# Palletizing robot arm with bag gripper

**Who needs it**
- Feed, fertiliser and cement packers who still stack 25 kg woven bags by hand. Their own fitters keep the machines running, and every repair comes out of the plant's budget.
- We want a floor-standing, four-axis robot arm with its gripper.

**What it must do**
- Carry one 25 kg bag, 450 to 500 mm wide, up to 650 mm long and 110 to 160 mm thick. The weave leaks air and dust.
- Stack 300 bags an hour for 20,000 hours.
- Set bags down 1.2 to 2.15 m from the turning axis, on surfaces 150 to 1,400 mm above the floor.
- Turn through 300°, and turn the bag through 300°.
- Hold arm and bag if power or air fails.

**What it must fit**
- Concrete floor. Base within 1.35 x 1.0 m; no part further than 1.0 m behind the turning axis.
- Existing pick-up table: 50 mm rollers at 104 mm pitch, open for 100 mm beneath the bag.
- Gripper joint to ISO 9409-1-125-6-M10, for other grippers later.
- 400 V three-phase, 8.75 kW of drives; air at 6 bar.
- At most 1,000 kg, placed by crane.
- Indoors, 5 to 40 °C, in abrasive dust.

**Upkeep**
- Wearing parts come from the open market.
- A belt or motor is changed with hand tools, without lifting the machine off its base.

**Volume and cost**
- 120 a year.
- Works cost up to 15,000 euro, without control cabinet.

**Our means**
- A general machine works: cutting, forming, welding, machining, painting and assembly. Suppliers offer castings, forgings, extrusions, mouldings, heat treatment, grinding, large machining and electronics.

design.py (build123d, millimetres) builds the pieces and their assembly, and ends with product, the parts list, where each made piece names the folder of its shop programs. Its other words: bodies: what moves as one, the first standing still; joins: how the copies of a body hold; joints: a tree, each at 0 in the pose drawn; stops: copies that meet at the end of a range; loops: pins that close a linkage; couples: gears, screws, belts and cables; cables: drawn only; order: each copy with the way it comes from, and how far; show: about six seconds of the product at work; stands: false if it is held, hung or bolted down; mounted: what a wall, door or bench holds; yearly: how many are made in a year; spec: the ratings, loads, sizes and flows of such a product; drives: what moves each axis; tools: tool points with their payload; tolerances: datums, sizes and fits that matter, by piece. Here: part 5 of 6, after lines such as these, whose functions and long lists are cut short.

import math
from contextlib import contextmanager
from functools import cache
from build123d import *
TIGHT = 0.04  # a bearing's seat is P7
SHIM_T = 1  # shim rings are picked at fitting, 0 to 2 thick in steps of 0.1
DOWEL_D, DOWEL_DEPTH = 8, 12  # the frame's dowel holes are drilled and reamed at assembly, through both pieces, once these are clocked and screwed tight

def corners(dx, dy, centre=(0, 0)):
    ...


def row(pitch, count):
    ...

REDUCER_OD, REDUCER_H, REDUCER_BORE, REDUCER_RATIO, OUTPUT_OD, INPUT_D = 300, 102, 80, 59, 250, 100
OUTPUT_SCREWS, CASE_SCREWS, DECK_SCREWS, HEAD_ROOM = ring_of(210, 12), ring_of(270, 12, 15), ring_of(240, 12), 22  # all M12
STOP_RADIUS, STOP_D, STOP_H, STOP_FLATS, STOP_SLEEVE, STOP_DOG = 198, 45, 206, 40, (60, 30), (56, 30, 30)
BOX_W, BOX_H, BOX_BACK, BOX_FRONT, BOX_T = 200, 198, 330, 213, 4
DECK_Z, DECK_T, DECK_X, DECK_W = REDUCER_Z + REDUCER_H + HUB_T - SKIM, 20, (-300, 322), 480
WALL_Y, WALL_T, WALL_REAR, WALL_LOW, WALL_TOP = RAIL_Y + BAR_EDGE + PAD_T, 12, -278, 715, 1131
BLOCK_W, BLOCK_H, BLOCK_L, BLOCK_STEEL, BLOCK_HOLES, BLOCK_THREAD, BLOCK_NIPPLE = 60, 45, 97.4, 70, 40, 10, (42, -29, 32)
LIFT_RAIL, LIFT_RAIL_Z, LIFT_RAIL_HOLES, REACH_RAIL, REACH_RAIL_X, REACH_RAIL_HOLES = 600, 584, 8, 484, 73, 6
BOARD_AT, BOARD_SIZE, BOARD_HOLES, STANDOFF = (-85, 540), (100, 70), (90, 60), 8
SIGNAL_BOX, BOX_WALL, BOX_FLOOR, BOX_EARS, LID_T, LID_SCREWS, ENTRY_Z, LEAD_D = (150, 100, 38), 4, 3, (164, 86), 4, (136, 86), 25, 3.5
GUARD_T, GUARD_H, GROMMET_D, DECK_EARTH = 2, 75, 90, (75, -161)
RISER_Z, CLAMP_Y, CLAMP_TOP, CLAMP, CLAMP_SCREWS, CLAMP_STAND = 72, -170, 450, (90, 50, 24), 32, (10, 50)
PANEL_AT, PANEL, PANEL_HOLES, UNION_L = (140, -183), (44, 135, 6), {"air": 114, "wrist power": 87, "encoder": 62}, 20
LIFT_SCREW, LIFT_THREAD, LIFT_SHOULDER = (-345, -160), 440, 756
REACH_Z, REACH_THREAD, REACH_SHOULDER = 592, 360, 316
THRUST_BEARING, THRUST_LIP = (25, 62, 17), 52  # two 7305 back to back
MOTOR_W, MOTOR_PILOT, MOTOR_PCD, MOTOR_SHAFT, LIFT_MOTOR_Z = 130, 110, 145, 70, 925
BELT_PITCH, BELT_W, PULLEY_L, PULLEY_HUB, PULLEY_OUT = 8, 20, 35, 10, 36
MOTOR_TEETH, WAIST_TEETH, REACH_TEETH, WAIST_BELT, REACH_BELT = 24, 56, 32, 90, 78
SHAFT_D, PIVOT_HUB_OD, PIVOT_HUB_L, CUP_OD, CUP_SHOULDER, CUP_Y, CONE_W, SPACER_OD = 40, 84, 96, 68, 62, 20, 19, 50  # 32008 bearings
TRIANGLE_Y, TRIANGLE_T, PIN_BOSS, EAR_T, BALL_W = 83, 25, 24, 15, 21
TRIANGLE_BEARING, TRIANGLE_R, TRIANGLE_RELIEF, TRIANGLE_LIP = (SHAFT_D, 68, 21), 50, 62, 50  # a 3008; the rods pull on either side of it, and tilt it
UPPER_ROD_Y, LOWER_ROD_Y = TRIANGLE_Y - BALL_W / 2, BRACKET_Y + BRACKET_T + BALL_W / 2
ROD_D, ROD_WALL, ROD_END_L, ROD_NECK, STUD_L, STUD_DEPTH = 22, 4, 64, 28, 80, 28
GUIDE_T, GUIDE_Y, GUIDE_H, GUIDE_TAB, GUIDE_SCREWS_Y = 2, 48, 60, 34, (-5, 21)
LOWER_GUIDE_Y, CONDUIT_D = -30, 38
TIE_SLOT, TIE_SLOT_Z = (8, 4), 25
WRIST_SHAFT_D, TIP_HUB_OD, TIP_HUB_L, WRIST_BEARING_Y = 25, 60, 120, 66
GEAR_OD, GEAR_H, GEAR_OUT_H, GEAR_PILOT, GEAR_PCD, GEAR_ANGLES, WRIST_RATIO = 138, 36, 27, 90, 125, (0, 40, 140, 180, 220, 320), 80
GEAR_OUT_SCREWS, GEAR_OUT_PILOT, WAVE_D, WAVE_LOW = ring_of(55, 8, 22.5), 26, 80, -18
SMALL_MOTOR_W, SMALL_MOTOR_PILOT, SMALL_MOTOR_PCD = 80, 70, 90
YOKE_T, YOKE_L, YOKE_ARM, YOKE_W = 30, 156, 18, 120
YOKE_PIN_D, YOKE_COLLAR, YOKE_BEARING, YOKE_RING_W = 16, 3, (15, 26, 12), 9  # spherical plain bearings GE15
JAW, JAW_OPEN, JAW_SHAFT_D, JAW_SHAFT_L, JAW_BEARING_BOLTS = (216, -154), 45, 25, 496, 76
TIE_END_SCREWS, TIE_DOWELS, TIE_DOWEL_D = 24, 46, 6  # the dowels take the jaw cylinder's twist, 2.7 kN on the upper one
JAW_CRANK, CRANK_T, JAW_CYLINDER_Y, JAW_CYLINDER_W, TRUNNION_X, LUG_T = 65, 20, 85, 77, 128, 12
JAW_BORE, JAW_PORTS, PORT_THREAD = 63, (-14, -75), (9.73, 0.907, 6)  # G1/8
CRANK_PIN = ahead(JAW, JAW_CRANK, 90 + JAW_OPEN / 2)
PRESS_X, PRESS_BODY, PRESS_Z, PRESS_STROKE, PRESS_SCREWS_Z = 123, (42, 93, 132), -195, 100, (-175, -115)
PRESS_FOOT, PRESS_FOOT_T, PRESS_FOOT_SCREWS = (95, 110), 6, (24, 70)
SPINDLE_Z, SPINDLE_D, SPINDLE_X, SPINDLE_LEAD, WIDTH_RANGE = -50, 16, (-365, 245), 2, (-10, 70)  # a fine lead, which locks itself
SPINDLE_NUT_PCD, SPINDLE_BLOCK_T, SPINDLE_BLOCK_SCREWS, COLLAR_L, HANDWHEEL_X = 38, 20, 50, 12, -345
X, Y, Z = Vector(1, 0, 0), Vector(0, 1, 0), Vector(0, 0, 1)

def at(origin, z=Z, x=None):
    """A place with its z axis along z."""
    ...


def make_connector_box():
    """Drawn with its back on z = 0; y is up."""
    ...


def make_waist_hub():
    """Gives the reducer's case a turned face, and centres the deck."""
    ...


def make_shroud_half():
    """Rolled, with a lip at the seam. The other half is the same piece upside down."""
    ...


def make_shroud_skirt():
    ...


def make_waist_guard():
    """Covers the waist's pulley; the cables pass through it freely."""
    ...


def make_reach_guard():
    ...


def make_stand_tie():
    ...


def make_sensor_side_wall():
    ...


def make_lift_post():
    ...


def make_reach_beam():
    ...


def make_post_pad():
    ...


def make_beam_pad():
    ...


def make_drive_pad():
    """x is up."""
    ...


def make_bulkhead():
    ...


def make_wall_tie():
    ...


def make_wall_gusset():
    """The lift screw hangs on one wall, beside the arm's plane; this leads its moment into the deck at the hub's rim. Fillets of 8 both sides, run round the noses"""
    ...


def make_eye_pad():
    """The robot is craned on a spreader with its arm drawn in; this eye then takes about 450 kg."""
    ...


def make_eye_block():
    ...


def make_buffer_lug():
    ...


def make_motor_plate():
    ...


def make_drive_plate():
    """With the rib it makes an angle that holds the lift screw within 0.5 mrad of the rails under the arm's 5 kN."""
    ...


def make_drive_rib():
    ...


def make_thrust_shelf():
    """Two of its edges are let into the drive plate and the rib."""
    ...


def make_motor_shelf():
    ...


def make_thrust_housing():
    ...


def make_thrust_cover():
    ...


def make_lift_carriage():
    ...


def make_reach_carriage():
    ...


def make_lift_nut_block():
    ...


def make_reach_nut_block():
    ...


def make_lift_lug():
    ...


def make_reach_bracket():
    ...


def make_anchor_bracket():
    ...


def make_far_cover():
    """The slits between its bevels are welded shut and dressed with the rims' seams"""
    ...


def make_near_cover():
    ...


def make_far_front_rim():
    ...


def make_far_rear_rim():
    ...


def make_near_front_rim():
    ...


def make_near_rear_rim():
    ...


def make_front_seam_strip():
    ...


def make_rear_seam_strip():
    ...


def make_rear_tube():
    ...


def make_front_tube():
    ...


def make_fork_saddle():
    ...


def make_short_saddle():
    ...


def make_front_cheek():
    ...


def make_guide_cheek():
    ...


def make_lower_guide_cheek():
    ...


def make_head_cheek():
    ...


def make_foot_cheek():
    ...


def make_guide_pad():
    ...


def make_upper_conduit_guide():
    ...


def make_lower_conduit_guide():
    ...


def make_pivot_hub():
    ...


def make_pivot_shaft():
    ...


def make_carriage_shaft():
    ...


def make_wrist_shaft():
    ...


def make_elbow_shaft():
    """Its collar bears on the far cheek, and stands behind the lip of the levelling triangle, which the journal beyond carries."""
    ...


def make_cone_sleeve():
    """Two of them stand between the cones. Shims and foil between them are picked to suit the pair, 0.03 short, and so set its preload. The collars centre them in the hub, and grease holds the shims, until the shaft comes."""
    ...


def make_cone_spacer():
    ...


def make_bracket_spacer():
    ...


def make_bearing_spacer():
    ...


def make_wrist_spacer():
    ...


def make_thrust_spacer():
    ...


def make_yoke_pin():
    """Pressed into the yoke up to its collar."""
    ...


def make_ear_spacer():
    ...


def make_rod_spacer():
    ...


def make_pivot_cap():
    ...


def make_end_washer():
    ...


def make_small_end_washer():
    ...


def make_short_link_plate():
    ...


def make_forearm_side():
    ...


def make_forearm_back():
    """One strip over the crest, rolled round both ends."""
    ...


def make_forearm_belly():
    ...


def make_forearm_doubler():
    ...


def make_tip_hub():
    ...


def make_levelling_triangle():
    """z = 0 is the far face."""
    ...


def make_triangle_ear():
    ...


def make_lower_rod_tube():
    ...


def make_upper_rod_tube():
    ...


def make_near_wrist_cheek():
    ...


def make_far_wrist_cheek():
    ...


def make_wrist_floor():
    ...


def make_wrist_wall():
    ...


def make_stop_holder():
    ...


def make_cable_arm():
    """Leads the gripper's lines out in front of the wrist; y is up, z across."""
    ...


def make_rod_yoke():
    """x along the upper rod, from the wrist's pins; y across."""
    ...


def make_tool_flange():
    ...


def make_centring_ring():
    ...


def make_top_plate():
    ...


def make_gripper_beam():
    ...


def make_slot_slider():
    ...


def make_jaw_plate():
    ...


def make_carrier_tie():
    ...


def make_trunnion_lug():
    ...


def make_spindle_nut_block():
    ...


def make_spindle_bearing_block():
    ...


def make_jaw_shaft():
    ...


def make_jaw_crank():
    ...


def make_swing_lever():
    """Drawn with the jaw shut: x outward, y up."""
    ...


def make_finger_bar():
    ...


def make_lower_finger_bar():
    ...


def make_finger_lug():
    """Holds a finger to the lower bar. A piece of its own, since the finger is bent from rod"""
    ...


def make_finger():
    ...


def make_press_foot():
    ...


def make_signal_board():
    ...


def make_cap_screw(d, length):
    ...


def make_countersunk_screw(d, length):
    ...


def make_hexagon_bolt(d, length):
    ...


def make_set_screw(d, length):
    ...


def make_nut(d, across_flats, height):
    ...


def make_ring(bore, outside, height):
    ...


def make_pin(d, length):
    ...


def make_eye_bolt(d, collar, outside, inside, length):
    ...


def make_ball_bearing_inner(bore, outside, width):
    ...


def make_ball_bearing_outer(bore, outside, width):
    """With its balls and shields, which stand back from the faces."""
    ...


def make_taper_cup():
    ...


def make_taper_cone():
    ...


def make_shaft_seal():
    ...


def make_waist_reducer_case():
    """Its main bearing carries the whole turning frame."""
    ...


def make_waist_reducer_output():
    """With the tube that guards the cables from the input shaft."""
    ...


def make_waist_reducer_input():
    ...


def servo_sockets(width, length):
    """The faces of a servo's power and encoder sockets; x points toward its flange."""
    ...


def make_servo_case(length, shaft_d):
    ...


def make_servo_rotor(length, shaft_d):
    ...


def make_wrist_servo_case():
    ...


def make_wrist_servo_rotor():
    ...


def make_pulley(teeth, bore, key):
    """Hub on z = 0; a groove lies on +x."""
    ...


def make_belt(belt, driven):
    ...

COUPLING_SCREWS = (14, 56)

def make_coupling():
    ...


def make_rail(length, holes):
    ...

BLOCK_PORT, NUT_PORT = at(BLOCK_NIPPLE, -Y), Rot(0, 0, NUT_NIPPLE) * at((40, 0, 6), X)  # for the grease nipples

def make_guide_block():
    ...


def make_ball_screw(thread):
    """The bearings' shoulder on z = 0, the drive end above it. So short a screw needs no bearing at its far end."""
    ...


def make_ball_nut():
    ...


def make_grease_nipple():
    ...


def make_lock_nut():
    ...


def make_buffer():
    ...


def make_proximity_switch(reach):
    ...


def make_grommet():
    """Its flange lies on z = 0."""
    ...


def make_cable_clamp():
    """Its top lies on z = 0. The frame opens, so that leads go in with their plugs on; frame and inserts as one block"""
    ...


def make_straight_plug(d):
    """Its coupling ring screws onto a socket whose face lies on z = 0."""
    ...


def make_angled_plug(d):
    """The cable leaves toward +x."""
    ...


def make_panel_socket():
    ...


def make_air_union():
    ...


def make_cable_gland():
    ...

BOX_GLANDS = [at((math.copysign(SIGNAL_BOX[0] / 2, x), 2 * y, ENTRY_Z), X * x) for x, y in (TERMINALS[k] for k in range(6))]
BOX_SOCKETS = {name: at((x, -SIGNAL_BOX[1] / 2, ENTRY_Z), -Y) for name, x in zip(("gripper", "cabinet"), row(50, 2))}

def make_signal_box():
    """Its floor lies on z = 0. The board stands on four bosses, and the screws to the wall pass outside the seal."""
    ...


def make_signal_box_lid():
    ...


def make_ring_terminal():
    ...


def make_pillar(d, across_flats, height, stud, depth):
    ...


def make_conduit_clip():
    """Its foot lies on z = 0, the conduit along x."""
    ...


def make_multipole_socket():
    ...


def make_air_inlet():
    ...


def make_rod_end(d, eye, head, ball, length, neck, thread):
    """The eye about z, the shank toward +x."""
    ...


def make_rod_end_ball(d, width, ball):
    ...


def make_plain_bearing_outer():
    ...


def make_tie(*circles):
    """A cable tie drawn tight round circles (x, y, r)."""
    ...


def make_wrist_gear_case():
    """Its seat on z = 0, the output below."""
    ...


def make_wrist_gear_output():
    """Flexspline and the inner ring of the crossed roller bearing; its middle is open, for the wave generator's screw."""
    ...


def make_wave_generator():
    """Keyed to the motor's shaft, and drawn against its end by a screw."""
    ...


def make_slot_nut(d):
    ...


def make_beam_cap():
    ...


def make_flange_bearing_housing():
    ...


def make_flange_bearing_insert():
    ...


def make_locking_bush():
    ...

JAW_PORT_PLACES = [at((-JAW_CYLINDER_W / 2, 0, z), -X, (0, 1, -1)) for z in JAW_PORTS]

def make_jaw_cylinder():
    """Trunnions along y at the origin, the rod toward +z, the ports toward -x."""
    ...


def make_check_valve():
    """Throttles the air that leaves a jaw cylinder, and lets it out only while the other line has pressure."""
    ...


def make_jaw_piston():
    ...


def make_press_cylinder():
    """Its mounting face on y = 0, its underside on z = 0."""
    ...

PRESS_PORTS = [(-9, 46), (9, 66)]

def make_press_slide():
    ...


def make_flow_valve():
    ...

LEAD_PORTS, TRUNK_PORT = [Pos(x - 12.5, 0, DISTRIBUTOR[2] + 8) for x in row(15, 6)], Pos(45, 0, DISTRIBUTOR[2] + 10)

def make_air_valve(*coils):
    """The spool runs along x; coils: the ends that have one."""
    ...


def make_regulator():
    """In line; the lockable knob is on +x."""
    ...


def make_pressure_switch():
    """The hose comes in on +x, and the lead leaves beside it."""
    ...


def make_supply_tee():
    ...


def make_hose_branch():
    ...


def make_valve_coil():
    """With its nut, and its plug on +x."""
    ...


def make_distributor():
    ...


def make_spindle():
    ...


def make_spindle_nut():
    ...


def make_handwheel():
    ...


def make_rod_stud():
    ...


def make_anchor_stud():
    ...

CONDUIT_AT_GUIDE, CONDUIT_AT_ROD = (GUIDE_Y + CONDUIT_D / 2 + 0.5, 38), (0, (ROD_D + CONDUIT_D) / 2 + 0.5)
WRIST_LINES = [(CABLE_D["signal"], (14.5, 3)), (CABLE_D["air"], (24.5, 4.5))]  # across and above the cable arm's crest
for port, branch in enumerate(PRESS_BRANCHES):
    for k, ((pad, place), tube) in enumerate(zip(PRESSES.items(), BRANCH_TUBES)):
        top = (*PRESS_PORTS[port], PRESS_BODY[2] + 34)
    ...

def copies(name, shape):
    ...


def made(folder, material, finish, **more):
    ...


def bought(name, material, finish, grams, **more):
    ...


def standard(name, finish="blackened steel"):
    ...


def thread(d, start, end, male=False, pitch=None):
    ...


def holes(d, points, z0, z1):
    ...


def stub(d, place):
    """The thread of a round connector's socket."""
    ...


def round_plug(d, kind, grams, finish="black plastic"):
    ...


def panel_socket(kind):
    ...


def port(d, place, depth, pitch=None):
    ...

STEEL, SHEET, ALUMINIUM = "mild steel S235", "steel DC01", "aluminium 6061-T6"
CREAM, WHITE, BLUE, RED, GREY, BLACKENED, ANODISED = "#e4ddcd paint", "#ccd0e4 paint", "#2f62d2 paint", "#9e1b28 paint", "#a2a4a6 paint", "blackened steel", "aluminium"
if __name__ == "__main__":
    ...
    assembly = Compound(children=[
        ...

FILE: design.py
        *copies("Sensor side wall", make_sensor_side_wall()),  # Sensor side wall
        *copies("Lift post", make_lift_post()),  # Lift post
        *copies("Reach beam", make_reach_beam()),  # Reach beam
        *copies("Post pad", make_post_pad()),  # Post pad
        *copies("Beam pad", make_beam_pad()),  # Beam pad
        *copies("Drive pad", make_drive_pad()),  # Drive pad
        *copies("Eye block", make_eye_block()),  # Eye block
        *copies("Buffer lug", make_buffer_lug()),  # Buffer lug
        *copies("Wall tie", make_wall_tie()),  # Wall tie
        *copies("Wall gusset", make_wall_gusset()),  # Wall gusset
        *copies("Bulkhead", make_bulkhead()),  # Bulkhead
        *copies("Eye pad", make_eye_pad()),  # Eye pad
        *copies("Drive plate", make_drive_plate()),  # Drive plate
        *copies("Drive rib", make_drive_rib()),  # Drive rib
        *copies("Thrust shelf", make_thrust_shelf()),  # Thrust shelf
        *copies("Motor shelf", make_motor_shelf()),  # Motor shelf
        *copies("Connector box", make_connector_box()),  # Connector box
        *copies("Waist guard", make_waist_guard()),  # Waist guard
        *copies("Reach guard", make_reach_guard()),  # Reach guard
        *copies("Stand tie", make_stand_tie()),  # Stand tie
        *copies("Front shroud", make_shroud_half()),  # Front shroud
        *copies("Rear shroud", make_shroud_half()),  # Rear shroud
        *copies("Front shroud skirt", make_shroud_skirt()),  # Front shroud skirt
        *copies("Rear shroud skirt", make_shroud_skirt()),  # Rear shroud skirt
        *copies("Waist hub", make_waist_hub()),  # Waist hub
        *copies("Thrust housing", make_thrust_housing()),  # Thrust housing
        *copies("Cone sleeve", make_cone_sleeve()),  # Cone sleeve
        *copies("Cone spacer", make_cone_spacer()),  # Cone spacer
        *copies("Bracket spacer", make_bracket_spacer()),  # Bracket spacer
        *copies("Bearing spacer", make_bearing_spacer()),  # Bearing spacer
        *copies("Wrist spacer", make_wrist_spacer()),  # Wrist spacer
        *copies("Thrust spacer", make_thrust_spacer()),  # Thrust spacer
        *copies("Ear spacer", make_ear_spacer()),  # Ear spacer
        *copies("Rod spacer", make_rod_spacer()),  # Rod spacer
        *copies("Pivot cap", make_pivot_cap()),  # Pivot cap
        *copies("End washer", make_end_washer()),  # End washer
        *copies("Small end washer", make_small_end_washer()),  # Small end washer
        *copies("Motor plate", make_motor_plate()),  # Motor plate
        *copies("Thrust cover", make_thrust_cover()),  # Thrust cover
        *copies("Lift carriage", make_lift_carriage()),  # Lift carriage
        *copies("Reach carriage", make_reach_carriage()),  # Reach carriage

        *copies("Lift nut block", make_lift_nut_block()),  # Lift nut block
        *copies("Reach nut block", make_reach_nut_block()),  # Reach nut block
        *copies("Lift lug", make_lift_lug()),  # Lift lug
        *copies("Reach bracket", make_reach_bracket()),  # Reach bracket
        *copies("Anchor bracket", make_anchor_bracket()),  # Anchor bracket
        *copies("Near cover", make_near_cover()),  # Near cover
        *copies("Far cover", make_far_cover()),  # Far cover
        *copies("Near front rim", make_near_front_rim()),  # Near front rim
        *copies("Near rear rim", make_near_rear_rim()),  # Near rear rim
        *copies("Far front rim", make_far_front_rim()),  # Far front rim
        *copies("Far rear rim", make_far_rear_rim()),  # Far rear rim
        *copies("Front seam strip", make_front_seam_strip()),  # Front seam strip
        *copies("Rear seam strip", make_rear_seam_strip()),  # Rear seam strip
        *copies("Rear tube", make_rear_tube()),  # Rear tube
        *copies("Front tube", make_front_tube()),  # Front tube
        *copies("Fork saddle", make_fork_saddle()),  # Fork saddle
        *copies("Short saddle", make_short_saddle()),  # Short saddle
        *copies("Foot cheek", make_foot_cheek()),  # Foot cheek
        *copies("Head cheek", make_head_cheek()),  # Head cheek
        *copies("Front cheek", make_front_cheek()),  # Front cheek
        *copies("Guide cheek", make_guide_cheek()),  # Guide cheek
        *copies("Lower guide cheek", make_lower_guide_cheek()),  # Lower guide cheek
        *copies("Guide pad", make_guide_pad()),  # Guide pad
        *copies("Pivot hub", make_pivot_hub()),  # Pivot hub
        *copies("Short link plate", make_short_link_plate()),  # Short link plate
        *copies("Forearm side", make_forearm_side()),  # Forearm side
        *copies("Forearm back", make_forearm_back()),  # Forearm back
        *copies("Forearm belly", make_forearm_belly()),  # Forearm belly
        *copies("Forearm doubler", make_forearm_doubler()),  # Forearm doubler
        *copies("Tip hub", make_tip_hub()),  # Tip hub
        *copies("Levelling triangle", make_levelling_triangle()),  # Levelling triangle
        *copies("Triangle ear", make_triangle_ear()),  # Triangle ear
        *copies("Lower rod tube", make_lower_rod_tube()),  # Lower rod tube
        *copies("Upper rod tube", make_upper_rod_tube()),  # Upper rod tube
        *copies("Tool flange", make_tool_flange()),  # Tool flange
        *copies("Upper conduit guide", make_upper_conduit_guide()),  # Upper conduit guide
        *copies("Lower conduit guide", make_lower_conduit_guide()),  # Lower conduit guide
        *copies("Cable arm", make_cable_arm()),  # Cable arm
        *copies("Pivot shaft", make_pivot_shaft()),  # Pivot shaft
        *copies("Carriage shaft", make_carriage_shaft()),  # Carriage shaft
        *copies("Elbow shaft", make_elbow_shaft()),  # Elbow shaft
        *copies("Wrist shaft", make_wrist_shaft()),  # Wrist shaft
        *copies("Yoke pin", make_yoke_pin()),  # Yoke pin
        *copies("Near wrist cheek", make_near_wrist_cheek()),  # Near wrist cheek
        *copies("Far wrist cheek", make_far_wrist_cheek()),  # Far wrist cheek
        *copies("Wrist floor", make_wrist_floor()),  # Wrist floor
        *copies("Stop holder", make_stop_holder()),  # Stop holder
        *copies("Wrist wall", make_wrist_wall()),  # Wrist wall
        *copies("Rod yoke", make_rod_yoke()),  # Rod yoke
        *copies("Top plate", make_top_plate()),  # Top plate
        *copies("Centring ring", make_centring_ring()),  # Centring ring
        *copies("Jaw plate", make_jaw_plate()),  # Jaw plate
        *copies("Carrier tie", make_carrier_tie()),  # Carrier tie
        *copies("Trunnion lug", make_trunnion_lug()),  # Trunnion lug
        *copies("Spindle nut block", make_spindle_nut_block()),  # Spindle nut block
        *copies("Spindle bearing block", make_spindle_bearing_block()),  # Spindle bearing block
        *copies("Finger bar", make_finger_bar()),  # Finger bar
        *copies("Lower finger bar", make_lower_finger_bar()),  # Lower finger bar
        *copies("Finger lug", make_finger_lug()),  # Finger lug
        *copies("Press foot", make_press_foot()),  # Press foot
        *copies("Gripper beam", make_gripper_beam()),  # Gripper beam
        *copies("Slot slider", make_slot_slider()),  # Slot slider
        *copies("Jaw shaft", make_jaw_shaft()),  # Jaw shaft
        *copies("Jaw crank", make_jaw_crank()),  # Jaw crank
        *copies("Swing lever", make_swing_lever()),  # Swing lever
        *copies("Finger", make_finger()),  # Finger
        *copies("Signal board", make_signal_board()),  # Signal board
        *copies("Anchor stud", make_anchor_stud()),  # Anchor stud
        *copies("Washer M20", make_ring(21, 37, 3)),  # Washer M20
        *copies("Washer M10", make_ring(10.5, 20, 2)),  # Washer M10
        *copies("Nut M20", make_nut(20, 30, 18)),  # Nut M20
        *copies("Nut M6", make_nut(6, 10, 5.2)),  # Nut M6
        *copies("Thin nut M16", make_nut(16, 24, 8)),  # Thin nut M16
        *copies("Rod stud", make_rod_stud()),  # Rod stud
        *copies("Dowel", make_pin(10, 24)),  # Dowel
        *copies("Frame dowel", make_pin(DOWEL_D, 2 * DOWEL_DEPTH)),  # Frame dowel
        *copies("Tie dowel", make_pin(TIE_DOWEL_D, 2 * DOWEL_DEPTH)),  # Tie dowel
        *copies("Pivot shim", make_ring(SHAFT_D, SPACER_OD, SHIM_T)),  # Pivot shim
        *copies("Wrist shim", make_ring(WRIST_SHAFT_D, 35, SHIM_T)),  # Wrist shim
        *copies("Yoke washer", make_ring(8.4, 24, 2)),  # Yoke washer
        *copies("Eye bolt M16", make_eye_bolt(16, 35, 63, 35, 27)),  # Eye bolt M16
        *copies("Waist reducer case", make_waist_reducer_case()),  # Waist reducer case
        *copies("Waist reducer output", make_waist_reducer_output()),  # Waist reducer output
        *copies("Waist reducer input", make_waist_reducer_input()),  # Waist reducer input
        *copies("Servo 2 kW case", make_servo_case(178, 22)),  # Servo 2 kW case
        *copies("Servo 2 kW rotor", make_servo_rotor(178, 22)),  # Servo 2 kW rotor
        *copies("Servo 3 kW case", make_servo_case(192, 24)),  # Servo 3 kW case
        *copies("Servo 3 kW rotor", make_servo_rotor(192, 24)),  # Servo 3 kW rotor
        *copies("Wrist servo case", make_wrist_servo_case()),  # Wrist servo case
        *copies("Wrist servo rotor", make_wrist_servo_rotor()),  # Wrist servo rotor
        *copies("Wrist reducer case", make_wrist_gear_case()),  # Wrist reducer case
        *copies("Wrist reducer output", make_wrist_gear_output()),  # Wrist reducer output
        *copies("Wave generator", make_wave_generator()),  # Wave generator
        *copies("Reach motor pulley", make_pulley(MOTOR_TEETH, 22, 8)),  # Reach motor pulley
        *copies("Waist motor pulley", make_pulley(MOTOR_TEETH, 24, 8)),  # Waist motor pulley
        *copies("Reach pulley", make_pulley(REACH_TEETH, 20, 6)),  # Reach pulley
        *copies("Waist pulley", make_pulley(WAIST_TEETH, INPUT_D, 10)),  # Waist pulley
        *copies("Waist belt", make_belt(WAIST_BELT, WAIST_TEETH)),  # Waist belt
        *copies("Reach belt", make_belt(REACH_BELT, REACH_TEETH)),  # Reach belt
        *copies("Coupling", make_coupling()),  # Coupling
        *copies("Reach rail", make_rail(REACH_RAIL, REACH_RAIL_HOLES)),  # Reach rail
        *copies("Reach block", make_guide_block()),  # Reach block
        *copies("Reach ball screw", make_ball_screw(REACH_THREAD)),  # Reach ball screw
        *copies("Reach ball nut", make_ball_nut()),  # Reach ball nut
        *copies("Lift rail", make_rail(LIFT_RAIL, LIFT_RAIL_HOLES)),  # Lift rail
        *copies("Lift block", make_guide_block()),  # Lift block
        *copies("Lift ball screw", make_ball_screw(LIFT_THREAD)),  # Lift ball screw
        *copies("Lift ball nut", make_ball_nut()),  # Lift ball nut
        *copies("Lock nut", make_lock_nut()),  # Lock nut
        *copies("Grease nipple", make_grease_nipple()),  # Grease nipple
        *copies("Bearing 6205 outer ring", make_ball_bearing_outer(25, 52, 15)),  # Bearing 6205 outer ring
        *copies("Bearing 6205 inner ring", make_ball_bearing_inner(25, 52, 15)),  # Bearing 6205 inner ring
        *copies("Thrust bearing outer ring", make_ball_bearing_outer(*THRUST_BEARING)),  # Thrust bearing outer ring
        *copies("Thrust bearing inner ring", make_ball_bearing_inner(*THRUST_BEARING)),  # Thrust bearing inner ring
        *copies("Bearing 6208 outer ring", make_ball_bearing_outer(40, 80, 18)),  # Bearing 6208 outer ring
        *copies("Bearing 6208 inner ring", make_ball_bearing_inner(40, 80, 18)),  # Bearing 6208 inner ring
        *copies("Triangle bearing outer ring", make_ball_bearing_outer(*TRIANGLE_BEARING)),  # Triangle bearing outer ring
        *copies("Triangle bearing inner ring", make_ball_bearing_inner(*TRIANGLE_BEARING)),  # Triangle bearing inner ring
        *copies("Yoke bearing outer ring", make_plain_bearing_outer()),  # Yoke bearing outer ring
        *copies("Yoke bearing inner ring", make_rod_end_ball(YOKE_BEARING[0], YOKE_BEARING[2], 22)),  # Yoke bearing inner ring
        *copies("Pivot bearing outer ring", make_taper_cup()),  # Pivot bearing outer ring
        *copies("Pivot bearing inner ring", make_taper_cone()),  # Pivot bearing inner ring
        *copies("Pivot seal", make_shaft_seal()),  # Pivot seal
        *copies("Buffer", make_buffer()),  # Buffer
        *copies("Stop sleeve", make_ring(STOP_D - 1, *STOP_SLEEVE)),  # Stop sleeve
        *copies("Proximity switch", make_proximity_switch(WALL_T + 4)),  # Proximity switch
        *copies("Waist switch", make_proximity_switch(DECK_T + 5)),  # Waist switch
        *copies("Cable grommet", make_grommet()),  # Cable grommet
        *copies("Cable clamp", make_cable_clamp()),  # Cable clamp
        *copies("Earth terminal", make_ring_terminal()),  # Earth terminal
        *copies("Signal box", make_signal_box()),  # Signal box
        *copies("Signal box lid", make_signal_box_lid()),  # Signal box lid
        *copies("Cable gland", make_cable_gland()),  # Cable gland
        *copies("Power plug", make_angled_plug(23)),  # Power plug
        *copies("Encoder plug", make_angled_plug(23)),  # Encoder plug
        *copies("Wrist power plug", make_angled_plug(12)),  # Wrist power plug
        *copies("Wrist encoder plug", make_angled_plug(12)),  # Wrist encoder plug
        *copies("Wrist power socket", make_panel_socket()),  # Wrist power socket
        *copies("Wrist power coupler", make_straight_plug(12)),  # Wrist power coupler
        *copies("Wrist encoder socket", make_panel_socket()),  # Wrist encoder socket
        *copies("Wrist encoder coupler", make_straight_plug(12)),  # Wrist encoder coupler
        *copies("Cabinet socket", make_panel_socket()),  # Cabinet socket
        *copies("Cabinet coupler", make_straight_plug(12)),  # Cabinet coupler
        *copies("Gripper socket", make_panel_socket()),  # Gripper socket
        *copies("Gripper coupler", make_straight_plug(12)),  # Gripper coupler
        *copies("Gripper plug", make_angled_plug(12)),  # Gripper plug
        *copies("Lead plug", make_straight_plug(8)),  # Lead plug
        *copies("Distributor", make_distributor()),  # Distributor
        *copies("Air union", make_air_union()),  # Air union
        *copies("Guard pillar", make_pillar(6, 10, GUARD_H, 10, 14)),  # Guard pillar
        *copies("Conduit clip", make_conduit_clip()),  # Conduit clip
        *copies("Multipole socket", make_multipole_socket()),  # Multipole socket
        *copies("Air inlet", make_air_inlet()),  # Air inlet
        *copies("Rod end", make_rod_end(16, 15, 38, 28.58, ROD_END_L, 22, 28)),  # Rod end
        *copies("Rod end ball", make_rod_end_ball(16, BALL_W, 28.58)),  # Rod end ball
        *copies("Piston eye", make_rod_end(10, 10.5, 26, 19.05, 43, 15, 20)),  # Piston eye
        *copies("Piston eye ball", make_rod_end_ball(10, 14, 19.05)),  # Piston eye ball
        *copies("Guide tie", make_tie((GUIDE_Y - 1, TIE_SLOT_Z + TIE_SLOT[1] / 2 + 1, 1.42), (*CONDUIT_AT_GUIDE, CONDUIT_D / 2 + 0.3), (GUIDE_Y - 1, GUIDE_H - 1, 1.42))),  # Guide tie
        *copies("Wrist tie", make_tie((11.5, -3, 2.5), (28.5, -3, 2.5), *[(y, z, d / 2 + 0.3) for d, (y, z) in WRIST_LINES[::-1]])),  # Wrist tie
        *copies("Rod tie", make_tie((0, 0, ROD_D / 2), (*CONDUIT_AT_ROD, CONDUIT_D / 2 + 0.3))),  # Rod tie
        *copies("Slot nut M8", make_slot_nut(8)),  # Slot nut M8
        *copies("Slot nut M4", make_slot_nut(4)),  # Slot nut M4
        *copies("Beam cap", make_beam_cap()),  # Beam cap
        *copies("Jaw bearing housing", make_flange_bearing_housing()),  # Jaw bearing housing
        *copies("Jaw bearing insert", make_flange_bearing_insert()),  # Jaw bearing insert
        *copies("Locking bush", make_locking_bush()),  # Locking bush
        *copies("Jaw cylinder", make_jaw_cylinder()),  # Jaw cylinder
        *copies("Jaw piston", make_jaw_piston()),  # Jaw piston
        *copies("Check valve", make_check_valve()),  # Check valve
        *copies("Trunnion bush", make_ring(12, 16 + TIGHT, LUG_T)),  # Trunnion bush
        *copies("Spindle bush", make_ring(16.05, 20 + TIGHT, SPINDLE_BLOCK_T)),  # Spindle bush
        *copies("Press cylinder", make_press_cylinder()),  # Press cylinder
        *copies("Press slide", make_press_slide()),  # Press slide
        *copies("Flow valve", make_flow_valve()),  # Flow valve
        *copies("Air valve", make_air_valve(-1)),  # Air valve
        *copies("Valve coil", make_valve_coil()),  # Valve coil
        *copies("Jaw valve", make_air_valve(1, -1)),  # Jaw valve
        *copies("Jaw valve coil", make_valve_coil()),  # Jaw valve coil
        *copies("Press regulator", make_regulator()),  # Press regulator
        *copies("Pressure switch", make_pressure_switch()),  # Pressure switch
        *copies("Supply tee", make_supply_tee()),  # Supply tee
        *copies("Hose branch", make_hose_branch()),  # Hose branch
        *copies("Width spindle", make_spindle()),  # Width spindle
        *copies("Right-hand nut", make_spindle_nut()),  # Right-hand nut
        *copies("Left-hand nut", make_spindle_nut()),  # Left-hand nut
        *copies("Clamp collar", make_ring(SPINDLE_D, 28, COLLAR_L)),  # Clamp collar
        *copies("Handwheel", make_handwheel()),  # Handwheel
        *copies("Countersunk screw M6x40", make_countersunk_screw(6, 40)),  # Countersunk screw M6x40
        *copies("Countersunk screw M10x25", make_countersunk_screw(10, 25)),  # Countersunk screw M10x25
        *copies("Countersunk screw M12x35", make_countersunk_screw(12, 35)),  # Countersunk screw M12x35
        *copies("Hexagon bolt M6x12", make_hexagon_bolt(6, 12)),  # Hexagon bolt M6x12
        *copies("Hexagon bolt M6x25", make_hexagon_bolt(6, 25)),  # Hexagon bolt M6x25
        *copies("Hexagon bolt M10x35", make_hexagon_bolt(10, 35)),  # Hexagon bolt M10x35
        *copies("Hexagon bolt M16x45", make_hexagon_bolt(16, 45)),  # Hexagon bolt M16x45
        *copies("Hexagon bolt M20x65", make_hexagon_bolt(20, 65)),  # Hexagon bolt M20x65
        *copies("Screw M3x6", make_cap_screw(3, 6)),  # Screw M3x6
        *copies("Screw M4x8", make_cap_screw(4, 8)),  # Screw M4x8
        *copies("Screw M4x12", make_cap_screw(4, 12)),  # Screw M4x12
        *copies("Screw M4x30", make_cap_screw(4, 30)),  # Screw M4x30
        *copies("Screw M5x8", make_cap_screw(5, 8)),  # Screw M5x8
        *copies("Screw M5x10", make_cap_screw(5, 10)),  # Screw M5x10
        *copies("Screw M5x16", make_cap_screw(5, 16)),  # Screw M5x16
        *copies("Screw M5x20", make_cap_screw(5, 20)),  # Screw M5x20
        *copies("Screw M6x8", make_cap_screw(6, 8)),  # Screw M6x8
        *copies("Screw M6x10", make_cap_screw(6, 10)),  # Screw M6x10
        *copies("Screw M6x12", make_cap_screw(6, 12)),  # Screw M6x12
        *copies("Screw M6x16", make_cap_screw(6, 16)),  # Screw M6x16
        *copies("Screw M6x20", make_cap_screw(6, 20)),  # Screw M6x20
        *copies("Screw M6x25", make_cap_screw(6, 25)),  # Screw M6x25
        *copies("Screw M6x30", make_cap_screw(6, 30)),  # Screw M6x30
        *copies("Screw M6x35", make_cap_screw(6, 35)),  # Screw M6x35
        *copies("Screw M6x45", make_cap_screw(6, 45)),  # Screw M6x45
        *copies("Screw M6x55", make_cap_screw(6, 55)),  # Screw M6x55
        *copies("Screw M8x16", make_cap_screw(8, 16)),  # Screw M8x16
        *copies("Screw M8x20", make_cap_screw(8, 20)),  # Screw M8x20
        *copies("Screw M8x25", make_cap_screw(8, 25)),  # Screw M8x25
        *copies("Screw M8x30", make_cap_screw(8, 30)),  # Screw M8x30
        *copies("Screw M8x40", make_cap_screw(8, 40)),  # Screw M8x40
        *copies("Screw M8x60", make_cap_screw(8, 60)),  # Screw M8x60
        *copies("Screw M10x25", make_cap_screw(10, 25)),  # Screw M10x25
        *copies("Screw M10x30", make_cap_screw(10, 30)),  # Screw M10x30
        *copies("Screw M10x35", make_cap_screw(10, 35)),  # Screw M10x35
        *copies("Screw M10x40", make_cap_screw(10, 40)),  # Screw M10x40
        *copies("Screw M12x35", make_cap_screw(12, 35)),  # Screw M12x35
        *copies("Screw M12x40", make_cap_screw(12, 40)),  # Screw M12x40
        *copies("Screw M12x140", make_cap_screw(12, 140)),  # Screw M12x140
        *copies("Screw M16x50", make_cap_screw(16, 50)),  # Screw M16x50
        *copies("Screw M16x60", make_cap_screw(16, 60)),  # Screw M16x60
        *copies("Set screw M5x6", make_set_screw(5, 6)),  # Set screw M5x6
        *copies("Set screw M6x10", make_set_screw(6, 10)),  # Set screw M6x10
    ])

product = {
    "name": "Bag palletizing robot",
    "yearly": 120,
    "pieces": {
        "Floor plate": made("floor_plate", STEEL, GREY),
        "Base flange": made("base_flange", STEEL, BLUE),
        "Foot strip": made("foot_strip", STEEL, BLUE),
        "Bolt sleeve": made("bolt_sleeve", "steel C45", "zinc steel"),
        "Pedestal core": made("pedestal_core", STEEL, BLUE),
        "Bearing seat": made("bearing_seat", STEEL, BLUE),
        "Stop post": made("stop_post", STEEL, "zinc steel"),
        "Stop chock": made("stop_chock", STEEL, BLUE),
        "Waist cam": made("waist_cam", STEEL, BLUE),
        "Deck": made("deck", STEEL, BLUE),
        "Stop dog": made("stop_dog", STEEL, BLUE),
        "Clamp stand": made("clamp_stand", STEEL, BLUE),
        "Plug panel": made("plug_panel", STEEL, BLUE),
        "Motor stand": made("motor_stand", STEEL, BLUE),
        "Drive side wall": made("drive_side_wall", STEEL, BLUE),
        "Sensor side wall": made("sensor_side_wall", STEEL, BLUE),
        "Lift post": made("lift_post", STEEL, BLACKENED),
        "Reach beam": made("reach_beam", STEEL, BLACKENED),
        "Post pad": made("post_pad", STEEL, BLUE),
        "Beam pad": made("beam_pad", STEEL, BLUE),
        "Drive pad": made("drive_pad", STEEL, BLUE),
        "Eye block": made("eye_block", STEEL, BLUE),
        "Buffer lug": made("buffer_lug", STEEL, BLUE),
        "Wall tie": made("wall_tie", STEEL, BLUE),
        "Wall gusset": made("wall_gusset", STEEL, BLUE),
        "Bulkhead": made("bulkhead", STEEL, BLUE),
        "Eye pad": made("eye_pad", STEEL, BLUE),
        "Drive plate": made("drive_plate", STEEL, BLACKENED),
        "Drive rib": made("drive_rib", STEEL, BLACKENED),
        "Thrust shelf": made("thrust_shelf", STEEL, BLACKENED),
        "Motor shelf": made("motor_shelf", STEEL, BLACKENED),
        "Connector box": made("connector_box", STEEL, CREAM),
        "Waist guard": made("waist_guard", SHEET, BLUE),
        "Reach guard": made("reach_guard", SHEET, BLUE),
        "Stand tie": made("stand_tie", STEEL, BLUE),
        "Front shroud": made("shroud_half", SHEET, WHITE),
        "Rear shroud": made("shroud_half", SHEET, CREAM),
        "Front shroud skirt": made("shroud_skirt", SHEET, WHITE),
        "Rear shroud skirt": made("shroud_skirt", SHEET, CREAM),
        "Waist hub": made("waist_hub", "steel C45", BLACKENED),
        "Thrust housing": made("thrust_housing", "steel C45", BLACKENED),
        "Cone sleeve": made("cone_sleeve", "steel C45", BLACKENED),
        "Cone spacer": made("cone_spacer", "steel C45", BLACKENED),
        "Bracket spacer": made("bracket_spacer", "steel C45", BLACKENED),
        "Bearing spacer": made("bearing_spacer", "steel C45", BLACKENED),
        "Wrist spacer": made("wrist_spacer", "steel C45", BLACKENED),
        "Thrust spacer": made("thrust_spacer", "steel C45", BLACKENED),
        "Ear spacer": made("ear_spacer", "steel C45", BLACKENED),
        "Rod spacer": made("rod_spacer", "steel C45", BLACKENED),
        "Pivot cap": made("pivot_cap", "steel C45", BLACKENED),
        "End washer": made("end_washer", "steel C45", "zinc steel"),
        "Small end washer": made("small_end_washer", "steel C45", BLACKENED),
        "Motor plate": made("motor_plate", STEEL, BLACKENED),
        "Thrust cover": made("thrust_cover", STEEL, BLACKENED),
        "Lift carriage": made("lift_carriage", STEEL, CREAM),
        "Reach carriage": made("reach_carriage", STEEL, CREAM),
        "Lift nut block": made("lift_nut_block", STEEL, CREAM),
        "Reach nut block": made("reach_nut_block", STEEL, CREAM),
        "Lift lug": made("lift_lug", STEEL, CREAM),
        "Reach bracket": made("reach_bracket", STEEL, CREAM),
        "Anchor bracket": made("anchor_bracket", STEEL, CREAM),
        "Near cover": made("near_cover", SHEET, WHITE),
        "Far cover": made("far_cover", SHEET, WHITE),
        "Near front rim": made("near_front_rim", SHEET, WHITE),
        "Near rear rim": made("near_rear_rim", SHEET, WHITE),
        "Far front rim": made("far_front_rim", SHEET, WHITE),
        "Far rear rim": made("far_rear_rim", SHEET, WHITE),
        "Front seam strip": made("front_seam_strip", STEEL, WHITE),
        "Rear seam strip": made("rear_seam_strip", STEEL, WHITE),
        "Rear tube": made("rear_tube", STEEL, CREAM),
        "Front tube": made("front_tube", STEEL, CREAM),
        "Fork saddle": made("fork_saddle", STEEL, CREAM),
        "Short saddle": made("short_saddle", STEEL, CREAM),
        "Foot cheek": made("foot_cheek", STEEL, CREAM),
        "Head cheek": made("head_cheek", STEEL, CREAM),
        "Front cheek": made("front_cheek", STEEL, CREAM),
        "Guide cheek": made("guide_cheek", STEEL, CREAM),
        "Lower guide cheek": made("lower_guide_cheek", STEEL, CREAM),
        "Guide pad": made("guide_pad", STEEL, CREAM),
        "Pivot hub": made("pivot_hub", STEEL, CREAM),
        "Short link plate": made("short_link_plate", STEEL, CREAM),
        "Forearm side": made("forearm_side", STEEL, CREAM),
        "Forearm back": made("forearm_back", STEEL, CREAM),
        "Forearm belly": made("forearm_belly", STEEL, CREAM),
        "Forearm doubler": made("forearm_doubler", STEEL, CREAM),
        "Tip hub": made("tip_hub", STEEL, CREAM),
        "Levelling triangle": made("levelling_triangle", STEEL, CREAM),
        "Triangle ear": made("triangle_ear", STEEL, CREAM),
        "Lower rod tube": made("lower_rod_tube", STEEL, CREAM),
        "Upper rod tube": made("upper_rod_tube", STEEL, CREAM),
        "Tool flange": made("tool_flange", STEEL, CREAM),
        "Upper conduit guide": made("upper_conduit_guide", SHEET, CREAM),
        "Lower conduit guide": made("lower_conduit_guide", SHEET, CREAM),
        "Cable arm": made("cable_arm", SHEET, CREAM),
        "Pivot shaft": made("pivot_shaft", "alloy steel 42CrMo4", "ground steel"),
        "Carriage shaft": made("carriage_shaft", "alloy steel 42CrMo4", "ground steel"),
        "Elbow shaft": made("elbow_shaft", "alloy steel 42CrMo4", "bright steel"),
        "Wrist shaft": made("wrist_shaft", "alloy steel 42CrMo4", "ground steel"),
        "Yoke pin": made("yoke_pin", "alloy steel 42CrMo4", "bright steel"),
        "Near wrist cheek": made("near_wrist_cheek", ALUMINIUM, CREAM),
        "Far wrist cheek": made("far_wrist_cheek", ALUMINIUM, CREAM),
        "Wrist floor": made("wrist_floor", ALUMINIUM, CREAM),
        "Stop holder": made("stop_holder", ALUMINIUM, CREAM),
        "Wrist wall": made("wrist_wall", "aluminium 5052-H32", CREAM),
        "Rod yoke": made("rod_yoke", ALUMINIUM, CREAM, threads=[thread(16, (-YOKE_L, UPPER_ROD_Y, 0), (27 - YOKE_L, UPPER_ROD_Y, 0))]),
        "Top plate": made("top_plate", ALUMINIUM, ANODISED),
        "Centring ring": made("centring_ring", "steel C45", BLACKENED),
        "Jaw plate": made("jaw_plate", ALUMINIUM, ANODISED),
        "Carrier tie": made("carrier_tie", ALUMINIUM, ANODISED),
        "Trunnion lug": made("trunnion_lug", ALUMINIUM, ANODISED),
        "Spindle nut block": made("spindle_nut_block", ALUMINIUM, ANODISED),
        "Spindle bearing block": made("spindle_bearing_block", ALUMINIUM, ANODISED),
        "Finger bar": made("finger_bar", ALUMINIUM, ANODISED),
        "Lower finger bar": made("lower_finger_bar", ALUMINIUM, ANODISED),
        "Finger lug": made("finger_lug", ALUMINIUM, ANODISED),
        "Press foot": made("press_foot", ALUMINIUM, ANODISED),
        "Gripper beam": made("gripper_beam", "aluminium 6063-T6", ANODISED),
        "Slot slider": made("slot_slider", "brass C360", "brass"),
        "Jaw shaft": made("jaw_shaft", "hardened shaft steel", "ground steel"),
        "Jaw crank": made("jaw_crank", ALUMINIUM, ANODISED),
        "Swing lever": made("swing_lever", ALUMINIUM, RED),
        "Finger": made("finger", "stainless steel 304", "stainless steel"),
        "Signal board": made("signal_board", "FR4", "green plastic"),
        "Anchor stud": bought("chemical anchor stud M20, as it stands above the floor", "steel", "zinc steel", 150, threads=[thread(20, (0, 0, -62), (0, 0, 0), True)]),
        "Washer M20": standard("ISO7089 M20", "zinc steel"),
        "Washer M10": standard("ISO7089 M10", "zinc steel"),
        "Nut M20": standard("ISO4032 M20", "zinc steel"),
        "Nut M6": standard("ISO4032 M6"),
        "Thin nut M16": standard("ISO4035 M16"),
        "Rod stud": standard("ROD M16x80"),
        "Dowel": standard("ISO2338 10x24", "ground steel"),
        "Frame dowel": standard("ISO2338 8x24", "ground steel"),
        "Tie dowel": standard("ISO2338 6x24", "ground steel"),
        "Pivot shim": bought("shim ring 40 x 50 x 1, steel, DIN 988", "steel", "bright steel", 6),
        "Wrist shim": bought("shim ring 25 x 35 x 1, steel, DIN 988", "steel", "bright steel", 4),
        "Yoke washer": bought("large or penny washer ISO7093 M8, 24 x 2", "steel", BLACKENED, 6),
        "Eye bolt M16": bought("eye bolt DIN580 M16, 700 kg, steel C15E, zinc-plated", "steel", "zinc steel", 280, threads=[thread(16, (0, 0, 0), (0, 0, -27), True)]),
        "Waist reducer case": bought("hollow cycloidal reducer 300, 59 to 1, 1960 N m, main bearing 8800 N m, greased and sealed", "steel", BLACKENED, 21000, threads=holes(12, CASE_SCREWS, REDUCER_H, REDUCER_H - 24)),
        "Waist reducer output": bought("hollow cycloidal reducer 300, 59 to 1, 1960 N m, main bearing 8800 N m, greased and sealed", "steel", "ground steel", 21000, threads=holes(12, OUTPUT_SCREWS, 0, 22)),
        "Waist reducer input": bought("hollow cycloidal reducer 300, 59 to 1, 1960 N m, main bearing 8800 N m, greased and sealed", "steel", "ground steel", 3000),
        "Servo 2 kW case": bought("AC servo motor 130 flange, 400 V, 2 kW, 9.55 N m, 5.5 A, 2000 rpm, with 24 V holding brake of 14 N m and absolute encoder", "aluminium, steel and copper", "black paint", 6700, threads=[stub(23, p) for p in servo_sockets(MOTOR_W, 178)]),
        "Servo 2 kW rotor": bought("AC servo motor 130 flange, 400 V, 2 kW, 9.55 N m, 5.5 A, 2000 rpm, with 24 V holding brake of 14 N m and absolute encoder", "steel", "ground steel", 1700),
        "Servo 3 kW case": bought("AC servo motor 130 flange, 400 V, 3 kW, 14.3 N m, 8.7 A, 2000 rpm rated and 3000 at most, with 24 V holding brake of 22 N m and absolute encoder", "aluminium, steel and copper", "black paint", 7700, threads=[stub(23, p) for p in servo_sockets(MOTOR_W, 192)]),
        "Servo 3 kW rotor": bought("AC servo motor 130 flange, 400 V, 3 kW, 14.3 N m, 8.7 A, 2000 rpm rated and 3000 at most, with 24 V holding brake of 22 N m and absolute encoder", "steel", "ground steel", 2100),
        "Wrist servo case": bought("AC servo motor 80 flange, 400 V, 750 W, 2.4 N m, 2.4 A, 3000 rpm, with 24 V holding brake and absolute encoder", "aluminium, steel and copper", "black paint", 2500, threads=[stub(12, p) for p in servo_sockets(SMALL_MOTOR_W, 149)]),
        "Wrist servo rotor": bought("AC servo motor 80 flange, 400 V, 750 W, 2.4 N m, 2.4 A, 3000 rpm, with 24 V holding brake and absolute encoder", "steel", "ground steel", 600, threads=holes(6, [(0, 0)], 35, 19)),
        "Wrist reducer case": bought("strain wave reducer unit 32 with crossed roller bearing, 80 to 1, 118 N m", "steel", "#4a4030 paint", 1900),
        "Wrist reducer output": bought("strain wave reducer unit 32 with crossed roller bearing, 80 to 1, 118 N m", "steel", "#7a6a48 paint", 1100, threads=holes(10, GEAR_OUT_SCREWS, -GEAR_H - GEAR_OUT_H, 16 - GEAR_H - GEAR_OUT_H)),
        "Wave generator": bought("strain wave reducer unit 32 with crossed roller bearing, 80 to 1, 118 N m", "steel", "ground steel", 350),
        "Reach motor pulley": bought("timing pulley HTD 8M, 24 teeth, 20 mm belt, bore 22, keyway", "steel", BLACKENED, 520, threads=[thread(6, (0, 11, PULLEY_HUB / 2), (0, 23, PULLEY_HUB / 2))]),
        "Waist motor pulley": bought("timing pulley HTD 8M, 24 teeth, 20 mm belt, bore 24, keyway", "steel", BLACKENED, 510, threads=[thread(6, (0, 12, PULLEY_HUB / 2), (0, 24, PULLEY_HUB / 2))]),
        "Reach pulley": bought("timing pulley HTD 8M, 32 teeth, 20 mm belt, bore 20, keyway", "steel", BLACKENED, 950, threads=[thread(6, (0, 10, PULLEY_HUB / 2), (0, 22, PULLEY_HUB / 2))]),
        "Waist pulley": bought("timing pulley HTD 8M, 56 teeth, 20 mm belt, bore 100, keyway", "steel", BLACKENED, 1800, threads=[thread(6, (0, 50, PULLEY_HUB / 2), (0, 62, PULLEY_HUB / 2))]),
        "Waist belt": bought("timing belt round-tooth 8 mm, 20 wide, endless, 720 long, 90 teeth", "rubber", "black rubber", 69, flexible=True),
        "Reach belt": bought("timing belt round-tooth 8 mm, 20 wide, endless, 624 long, 78 teeth", "rubber", "black rubber", 60, flexible=True),
        "Coupling": bought("backlash-free jaw coupling 56 x 70, bores 20 and 24 with keyways and set screws, 60 N m", "aluminium", "aluminium", 380, threads=[thread(6, (-d / 2, 0, z), (-28, 0, z)) for d, z in zip((20, 24), COUPLING_SCREWS)]),
        "Reach rail": bought("profile rail and carriage 30, standard, 484 long, 38.7 kN", "bearing steel", "ground steel", 2163),
        "Reach block": bought("profile rail and carriage 30, standard, 484 long, 38.7 kN", "bearing steel", "ground steel", 880, threads=[*holes(8, corners(BLOCK_HOLES, BLOCK_HOLES), BLOCK_H, BLOCK_H - BLOCK_THREAD), port(6, BLOCK_PORT, 7)]),
        "Reach ball screw": bought("ball screw and nut 32 x 10, thread 360 long, 47.1 kN", "bearing steel", "bright steel", 2400, threads=[thread(25, (0, 0, 44), (0, 0, 58), True, 1.5)]),
        "Reach ball nut": bought("ball screw and nut 32 x 10, thread 360 long, 47.1 kN", "bearing steel", "grey steel", 935, threads=[port(6, NUT_PORT, 7)]),
        "Lift rail": bought("profile rail and carriage 30, standard, 600 long, 38.7 kN", "bearing steel", "ground steel", 2682),
        "Lift block": bought("profile rail and carriage 30, standard, 600 long, 38.7 kN", "bearing steel", "ground steel", 880, threads=[*holes(8, corners(BLOCK_HOLES, BLOCK_HOLES), BLOCK_H, BLOCK_H - BLOCK_THREAD), port(6, BLOCK_PORT, 7)]),
        "Lift ball screw": bought("ball screw and nut 32 x 10, thread 440 long, 47.1 kN", "bearing steel", "bright steel", 2860, threads=[thread(25, (0, 0, 44), (0, 0, 58), True, 1.5)]),
        "Lift ball nut": bought("ball screw and nut 32 x 10, thread 440 long, 47.1 kN", "bearing steel", "grey steel", 935, threads=[port(6, NUT_PORT, 7)]),
        "Lock nut": bought("lock nut KM5, M25 x 1.5, self-locking", "steel", BLACKENED, 28, threads=[thread(25, (0, 0, 0), (0, 0, 7), pitch=1.5)]),
        "Grease nipple": bought("grease nipple DIN 71412 A, M6", "steel", "zinc steel", 3, threads=[thread(6, (0, 0, 0), (0, 0, -5.5), True)]),
        "Bearing 6205 outer ring": bought("ball bearing 6205-2RS, 25 x 52 x 15", "bearing steel", "ground steel", 91),
        "Bearing 6205 inner ring": bought("ball bearing 6205-2RS, 25 x 52 x 15", "bearing steel", "ground steel", 39),
        "Thrust bearing outer ring": bought("angular contact bearing 7305-2RS, 25 x 62 x 17", "bearing steel", "ground steel", 160),
        "Thrust bearing inner ring": bought("angular contact bearing 7305-2RS, 25 x 62 x 17", "bearing steel", "ground steel", 70),
        "Bearing 6208 outer ring": bought("ball bearing 6208-2RS, 40 x 80 x 18", "bearing steel", "ground steel", 259),
        "Bearing 6208 inner ring": bought("ball bearing 6208-2RS, 40 x 80 x 18", "bearing steel", "ground steel", 111),
        "Triangle bearing outer ring": bought("double-row angular contact bearing 3008-2RS, 40 x 68 x 21", "bearing steel", "ground steel", 175),
        "Triangle bearing inner ring": bought("double-row angular contact bearing 3008-2RS, 40 x 68 x 21", "bearing steel", "ground steel", 75),
        "Yoke bearing outer ring": bought("spherical plain bearing GE15, 15 x 26 x 12, PTFE-lined, static 42 kN", "bearing steel", "ground steel", 14),
        "Yoke bearing inner ring": bought("spherical plain bearing GE15, 15 x 26 x 12, PTFE-lined, static 42 kN", "bearing steel", "chrome", 11),
        "Pivot bearing outer ring": bought("taper roller bearing 32008, 40 x 68 x 19", "bearing steel 100Cr6", "ground steel", 89),
        "Pivot bearing inner ring": bought("taper roller bearing 32008, 40 x 68 x 19", "bearing steel 100Cr6", "ground steel", 181),
        "Pivot seal": bought("shaft seal 50 x 68 x 8, NBR", "rubber NBR", "black rubber", 22),
        "Buffer": bought("polyurethane buffer 40 x 30, stud M8", "TPU", "#d8b24a plastic", 65, threads=[thread(8, (0, 0, 0), (0, 0, -12), True)]),
        "Stop sleeve": bought("polyurethane sleeve 60 x 44 x 30", "TPU", "#d8b24a plastic", 45),

        "Proximity switch": bought("inductive proximity switch M12, flush, 4 mm, PNP normally open, 24 V 10 mA", "brass", "nickel", 30, threads=[thread(12, (0, 0, 0), (0, 0, -WALL_T - 4), True, 1)]),
        "Waist switch": bought("inductive proximity switch M12, long body, 4 mm, PNP normally closed, 24 V 10 mA", "brass", "nickel", 35, threads=[thread(12, (0, 0, 0), (0, 0, -DECK_T - 5), True, 1)]),
        "Cable grommet": bought("open grommet, bore 80, for a 90 mm hole in 2 mm sheet", "TPE", "black rubber", 15),
        "Cable clamp": bought("split cable clamp 90 x 50 with slit rubber inserts for 11 lines", "PA6-GF30", "black plastic", 110, threads=[port(6, at((-CLAMP[0] / 2, y, -CLAMP[2] / 2), -X), 12) for y in row(CLAMP_SCREWS, 2)]),
        "Earth terminal": bought("ring terminal M6 for a 6 mm2 earth wire, tinned", "copper", "tin", 3),
        "Signal box": bought("die-cast box 150 x 100 x 38 with wall flanges, IP65, entries tapped to order", "aluminium", "grey paint", 340, threads=[
            *holes(3, corners(*BOARD_HOLES), STANDOFF, STANDOFF - 6), *holes(4, corners(*LID_SCREWS), SIGNAL_BOX[2], SIGNAL_BOX[2] - 12),
            *[port(12, p, BOX_WALL, 1.5) for p in BOX_GLANDS], *[port(16, p, BOX_WALL, 1.5) for p in BOX_SOCKETS.values()]]),
        "Signal box lid": bought("lid with gasket for the die-cast box 150 x 100, IP65", "aluminium", "grey paint", 150),
        "Cable gland": standard("GLAND M12", "grey plastic"),
        "Power plug": round_plug(23, "angled, 6 poles, 630 V 30 A", 130, "nickel"),
        "Encoder plug": round_plug(23, "angled, 12 poles, screened", 120, "nickel"),
        "Wrist power plug": round_plug(12, "angled, M-coded, 6 poles, 630 V 8 A", 20),
        "Wrist encoder plug": round_plug(12, "angled, 8 poles, screened", 20),
        "Wrist power socket": panel_socket("M-coded, 6 poles, 630 V 8 A"),
        "Wrist power coupler": round_plug(12, "straight, M-coded, 6 poles, 630 V 8 A", 15),
        "Wrist encoder socket": panel_socket("8 poles, screened"),
        "Wrist encoder coupler": round_plug(12, "straight, 8 poles, screened", 15),
        "Cabinet socket": panel_socket("17 poles, 30 V 1.5 A"),
        "Cabinet coupler": round_plug(12, "straight, 17 poles, 30 V 1.5 A", 15),
        "Gripper socket": panel_socket("12 poles, 30 V 1.5 A"),
        "Gripper coupler": round_plug(12, "straight, 12 poles, 30 V 1.5 A", 15),
        "Gripper plug": round_plug(12, "angled, 12 poles, 30 V 1.5 A", 20),
        "Lead plug": round_plug(8, "straight, 4 poles, moulded to its lead", 5),
        "Distributor": bought("passive distributor, six M8 ports of 4 poles to one M12 of 12 poles, 24 V, IP67", "PBT-GF30", "black plastic", 120, threads=[stub(12, TRUNK_PORT), *[stub(8, p) for p in LEAD_PORTS]]),
        "Air union": bought("bulkhead push-in union for 10 mm tube, M20 x 1.5", "brass", "nickel", 60, threads=[thread(20, (0, 0, 0), (0, 0, -UNION_L), True, 1.5)]),
        "Guard pillar": bought("hexagon pillar M6, 75 high, with a 10 mm stud", "steel", "zinc steel", 49, threads=[thread(6, (0, 0, 0), (0, 0, -10), True), thread(6, (0, 0, GUARD_H), (0, 0, GUARD_H - 14))]),
        "Conduit clip": bought("hinged clip for 38 mm corrugated conduit, with a rib that grips it", "PA6", "black plastic", 15),
        "Multipole socket": bought("keyed multipole connector 16B, bulkhead housing with 40 pins, 500 V 16 A", "aluminium", "grey paint", 260),
        "Air inlet": bought("bulkhead push-in fitting for 10 mm tube, M16 x 1", "brass", "nickel", 35, threads=[thread(16, (0, 0, 0), (0, 0, -BOX_T - 8), True, 1)]),
        "Rod end": bought("rod end ISO 12240-4 series K, bore 16, tapped M16, 28.5 kN", "zinc steel", "zinc steel", 157, threads=[thread(16, (ROD_END_L, 0, 0), (ROD_END_L - 28, 0, 0))]),
        "Rod end ball": bought("rod end ISO 12240-4 series K, bore 16, tapped M16, 28.5 kN", "bearing steel", "chrome", 53),
        "Piston eye": bought("rod end ISO 12240-4 series K, bore 10, tapped M10, 14 kN", "zinc steel", "zinc steel", 58, threads=[thread(10, (43, 0, 0), (23, 0, 0))]),
        "Piston eye ball": bought("rod end ISO 12240-4 series K, bore 10, tapped M10, 14 kN", "bearing steel", "chrome", 16),
        "Guide tie": bought("cable tie 4.8 x 200, natural", "PA6", "white plastic", 1, flexible=True),
        "Wrist tie": bought("cable tie 4.8 x 120, natural", "PA6", "white plastic", 1, flexible=True),
        "Rod tie": bought("cable tie 4.8 x 250, natural", "PA6", "white plastic", 1, flexible=True),
        "Slot nut M8": bought("T-slot nut for profile, slot 8, M8, slide-in, steel", "steel", "zinc steel", 10, threads=[thread(8, (0, 0, 0), (0, 0, -7))]),
        "Slot nut M4": bought("T-slot nut for profile, slot 8, M4, slide-in, steel", "steel", "zinc steel", 11, threads=[thread(4, (0, 0, 0), (0, 0, -7))]),
        "Beam cap": bought("end cap for profile 40 x 80", "PA6-GF30", "black plastic", 14),
        "Jaw bearing housing": bought("oval flanged bearing unit, light series, shaft 25, bolts 76 apart, with set screw", "zinc", "zinc", 130),
        "Jaw bearing insert": bought("oval flanged bearing unit, light series, shaft 25, bolts 76 apart, with set screw", "bearing steel", "ground steel", 85, threads=[thread(5, (JAW_SHAFT_D / 2, 0, 21), (17, 0, 21))]),
        "Locking bush": bought("keyless clamp bush 25 x 50 x 20, slit cones drawn together by eight screws, 380 N m", "steel", BLACKENED, 230),
        "Jaw cylinder": bought("compact air cylinder 63 x 50 with air cushions for 4 J, front trunnions and reed switches, 1870 N at 6 bar", "aluminium", "aluminium", 1300, threads=[port(PORT_THREAD[0], p, PORT_THREAD[2] + 0.5, PORT_THREAD[1]) for p in JAW_PORT_PLACES]),
        "Jaw piston": bought("compact air cylinder 63 x 50 with air cushions for 4 J, front trunnions and reed switches, 1870 N at 6 bar", "steel", "chrome", 260, threads=[thread(10, (0, 0, CRANK_PIN[0] - 43 - TRUNNION_X), (0, 0, CRANK_PIN[0] - 27 - TRUNNION_X), True)]),
        "Check valve": bought("pilot-operated check valve with exhaust throttle, G1/8, for 6 mm tube and 4 mm pilot", "PBT-GF30", "black plastic", 30, threads=[thread(PORT_THREAD[0], (0, 0, 0), (0, 0, -PORT_THREAD[2]), True, PORT_THREAD[1])]),
        "Trunnion bush": bought("sintered bronze bush 12 x 16 x 12", "sintered bronze", "bronze", 7),
        "Spindle bush": bought("sintered bronze bush 16 x 20 x 20", "sintered bronze", "bronze", 15),
        "Press cylinder": bought("guided air cylinder 25 x 100, 295 N at 6 bar", "aluminium", "aluminium", 1200, threads=[*[thread(6, (0, 0, z - PRESS_Z), (0, 10, z - PRESS_Z)) for z in PRESS_SCREWS_Z], *holes(5, PRESS_PORTS, PRESS_BODY[2], PRESS_BODY[2] - 6)]),
        "Press slide": bought("guided air cylinder 25 x 100, 295 N at 6 bar", "steel", "chrome", 780, threads=holes(6, corners(*PRESS_FOOT_SCREWS, (0, PRESS_BODY[1] / 2)), -11, -1)),
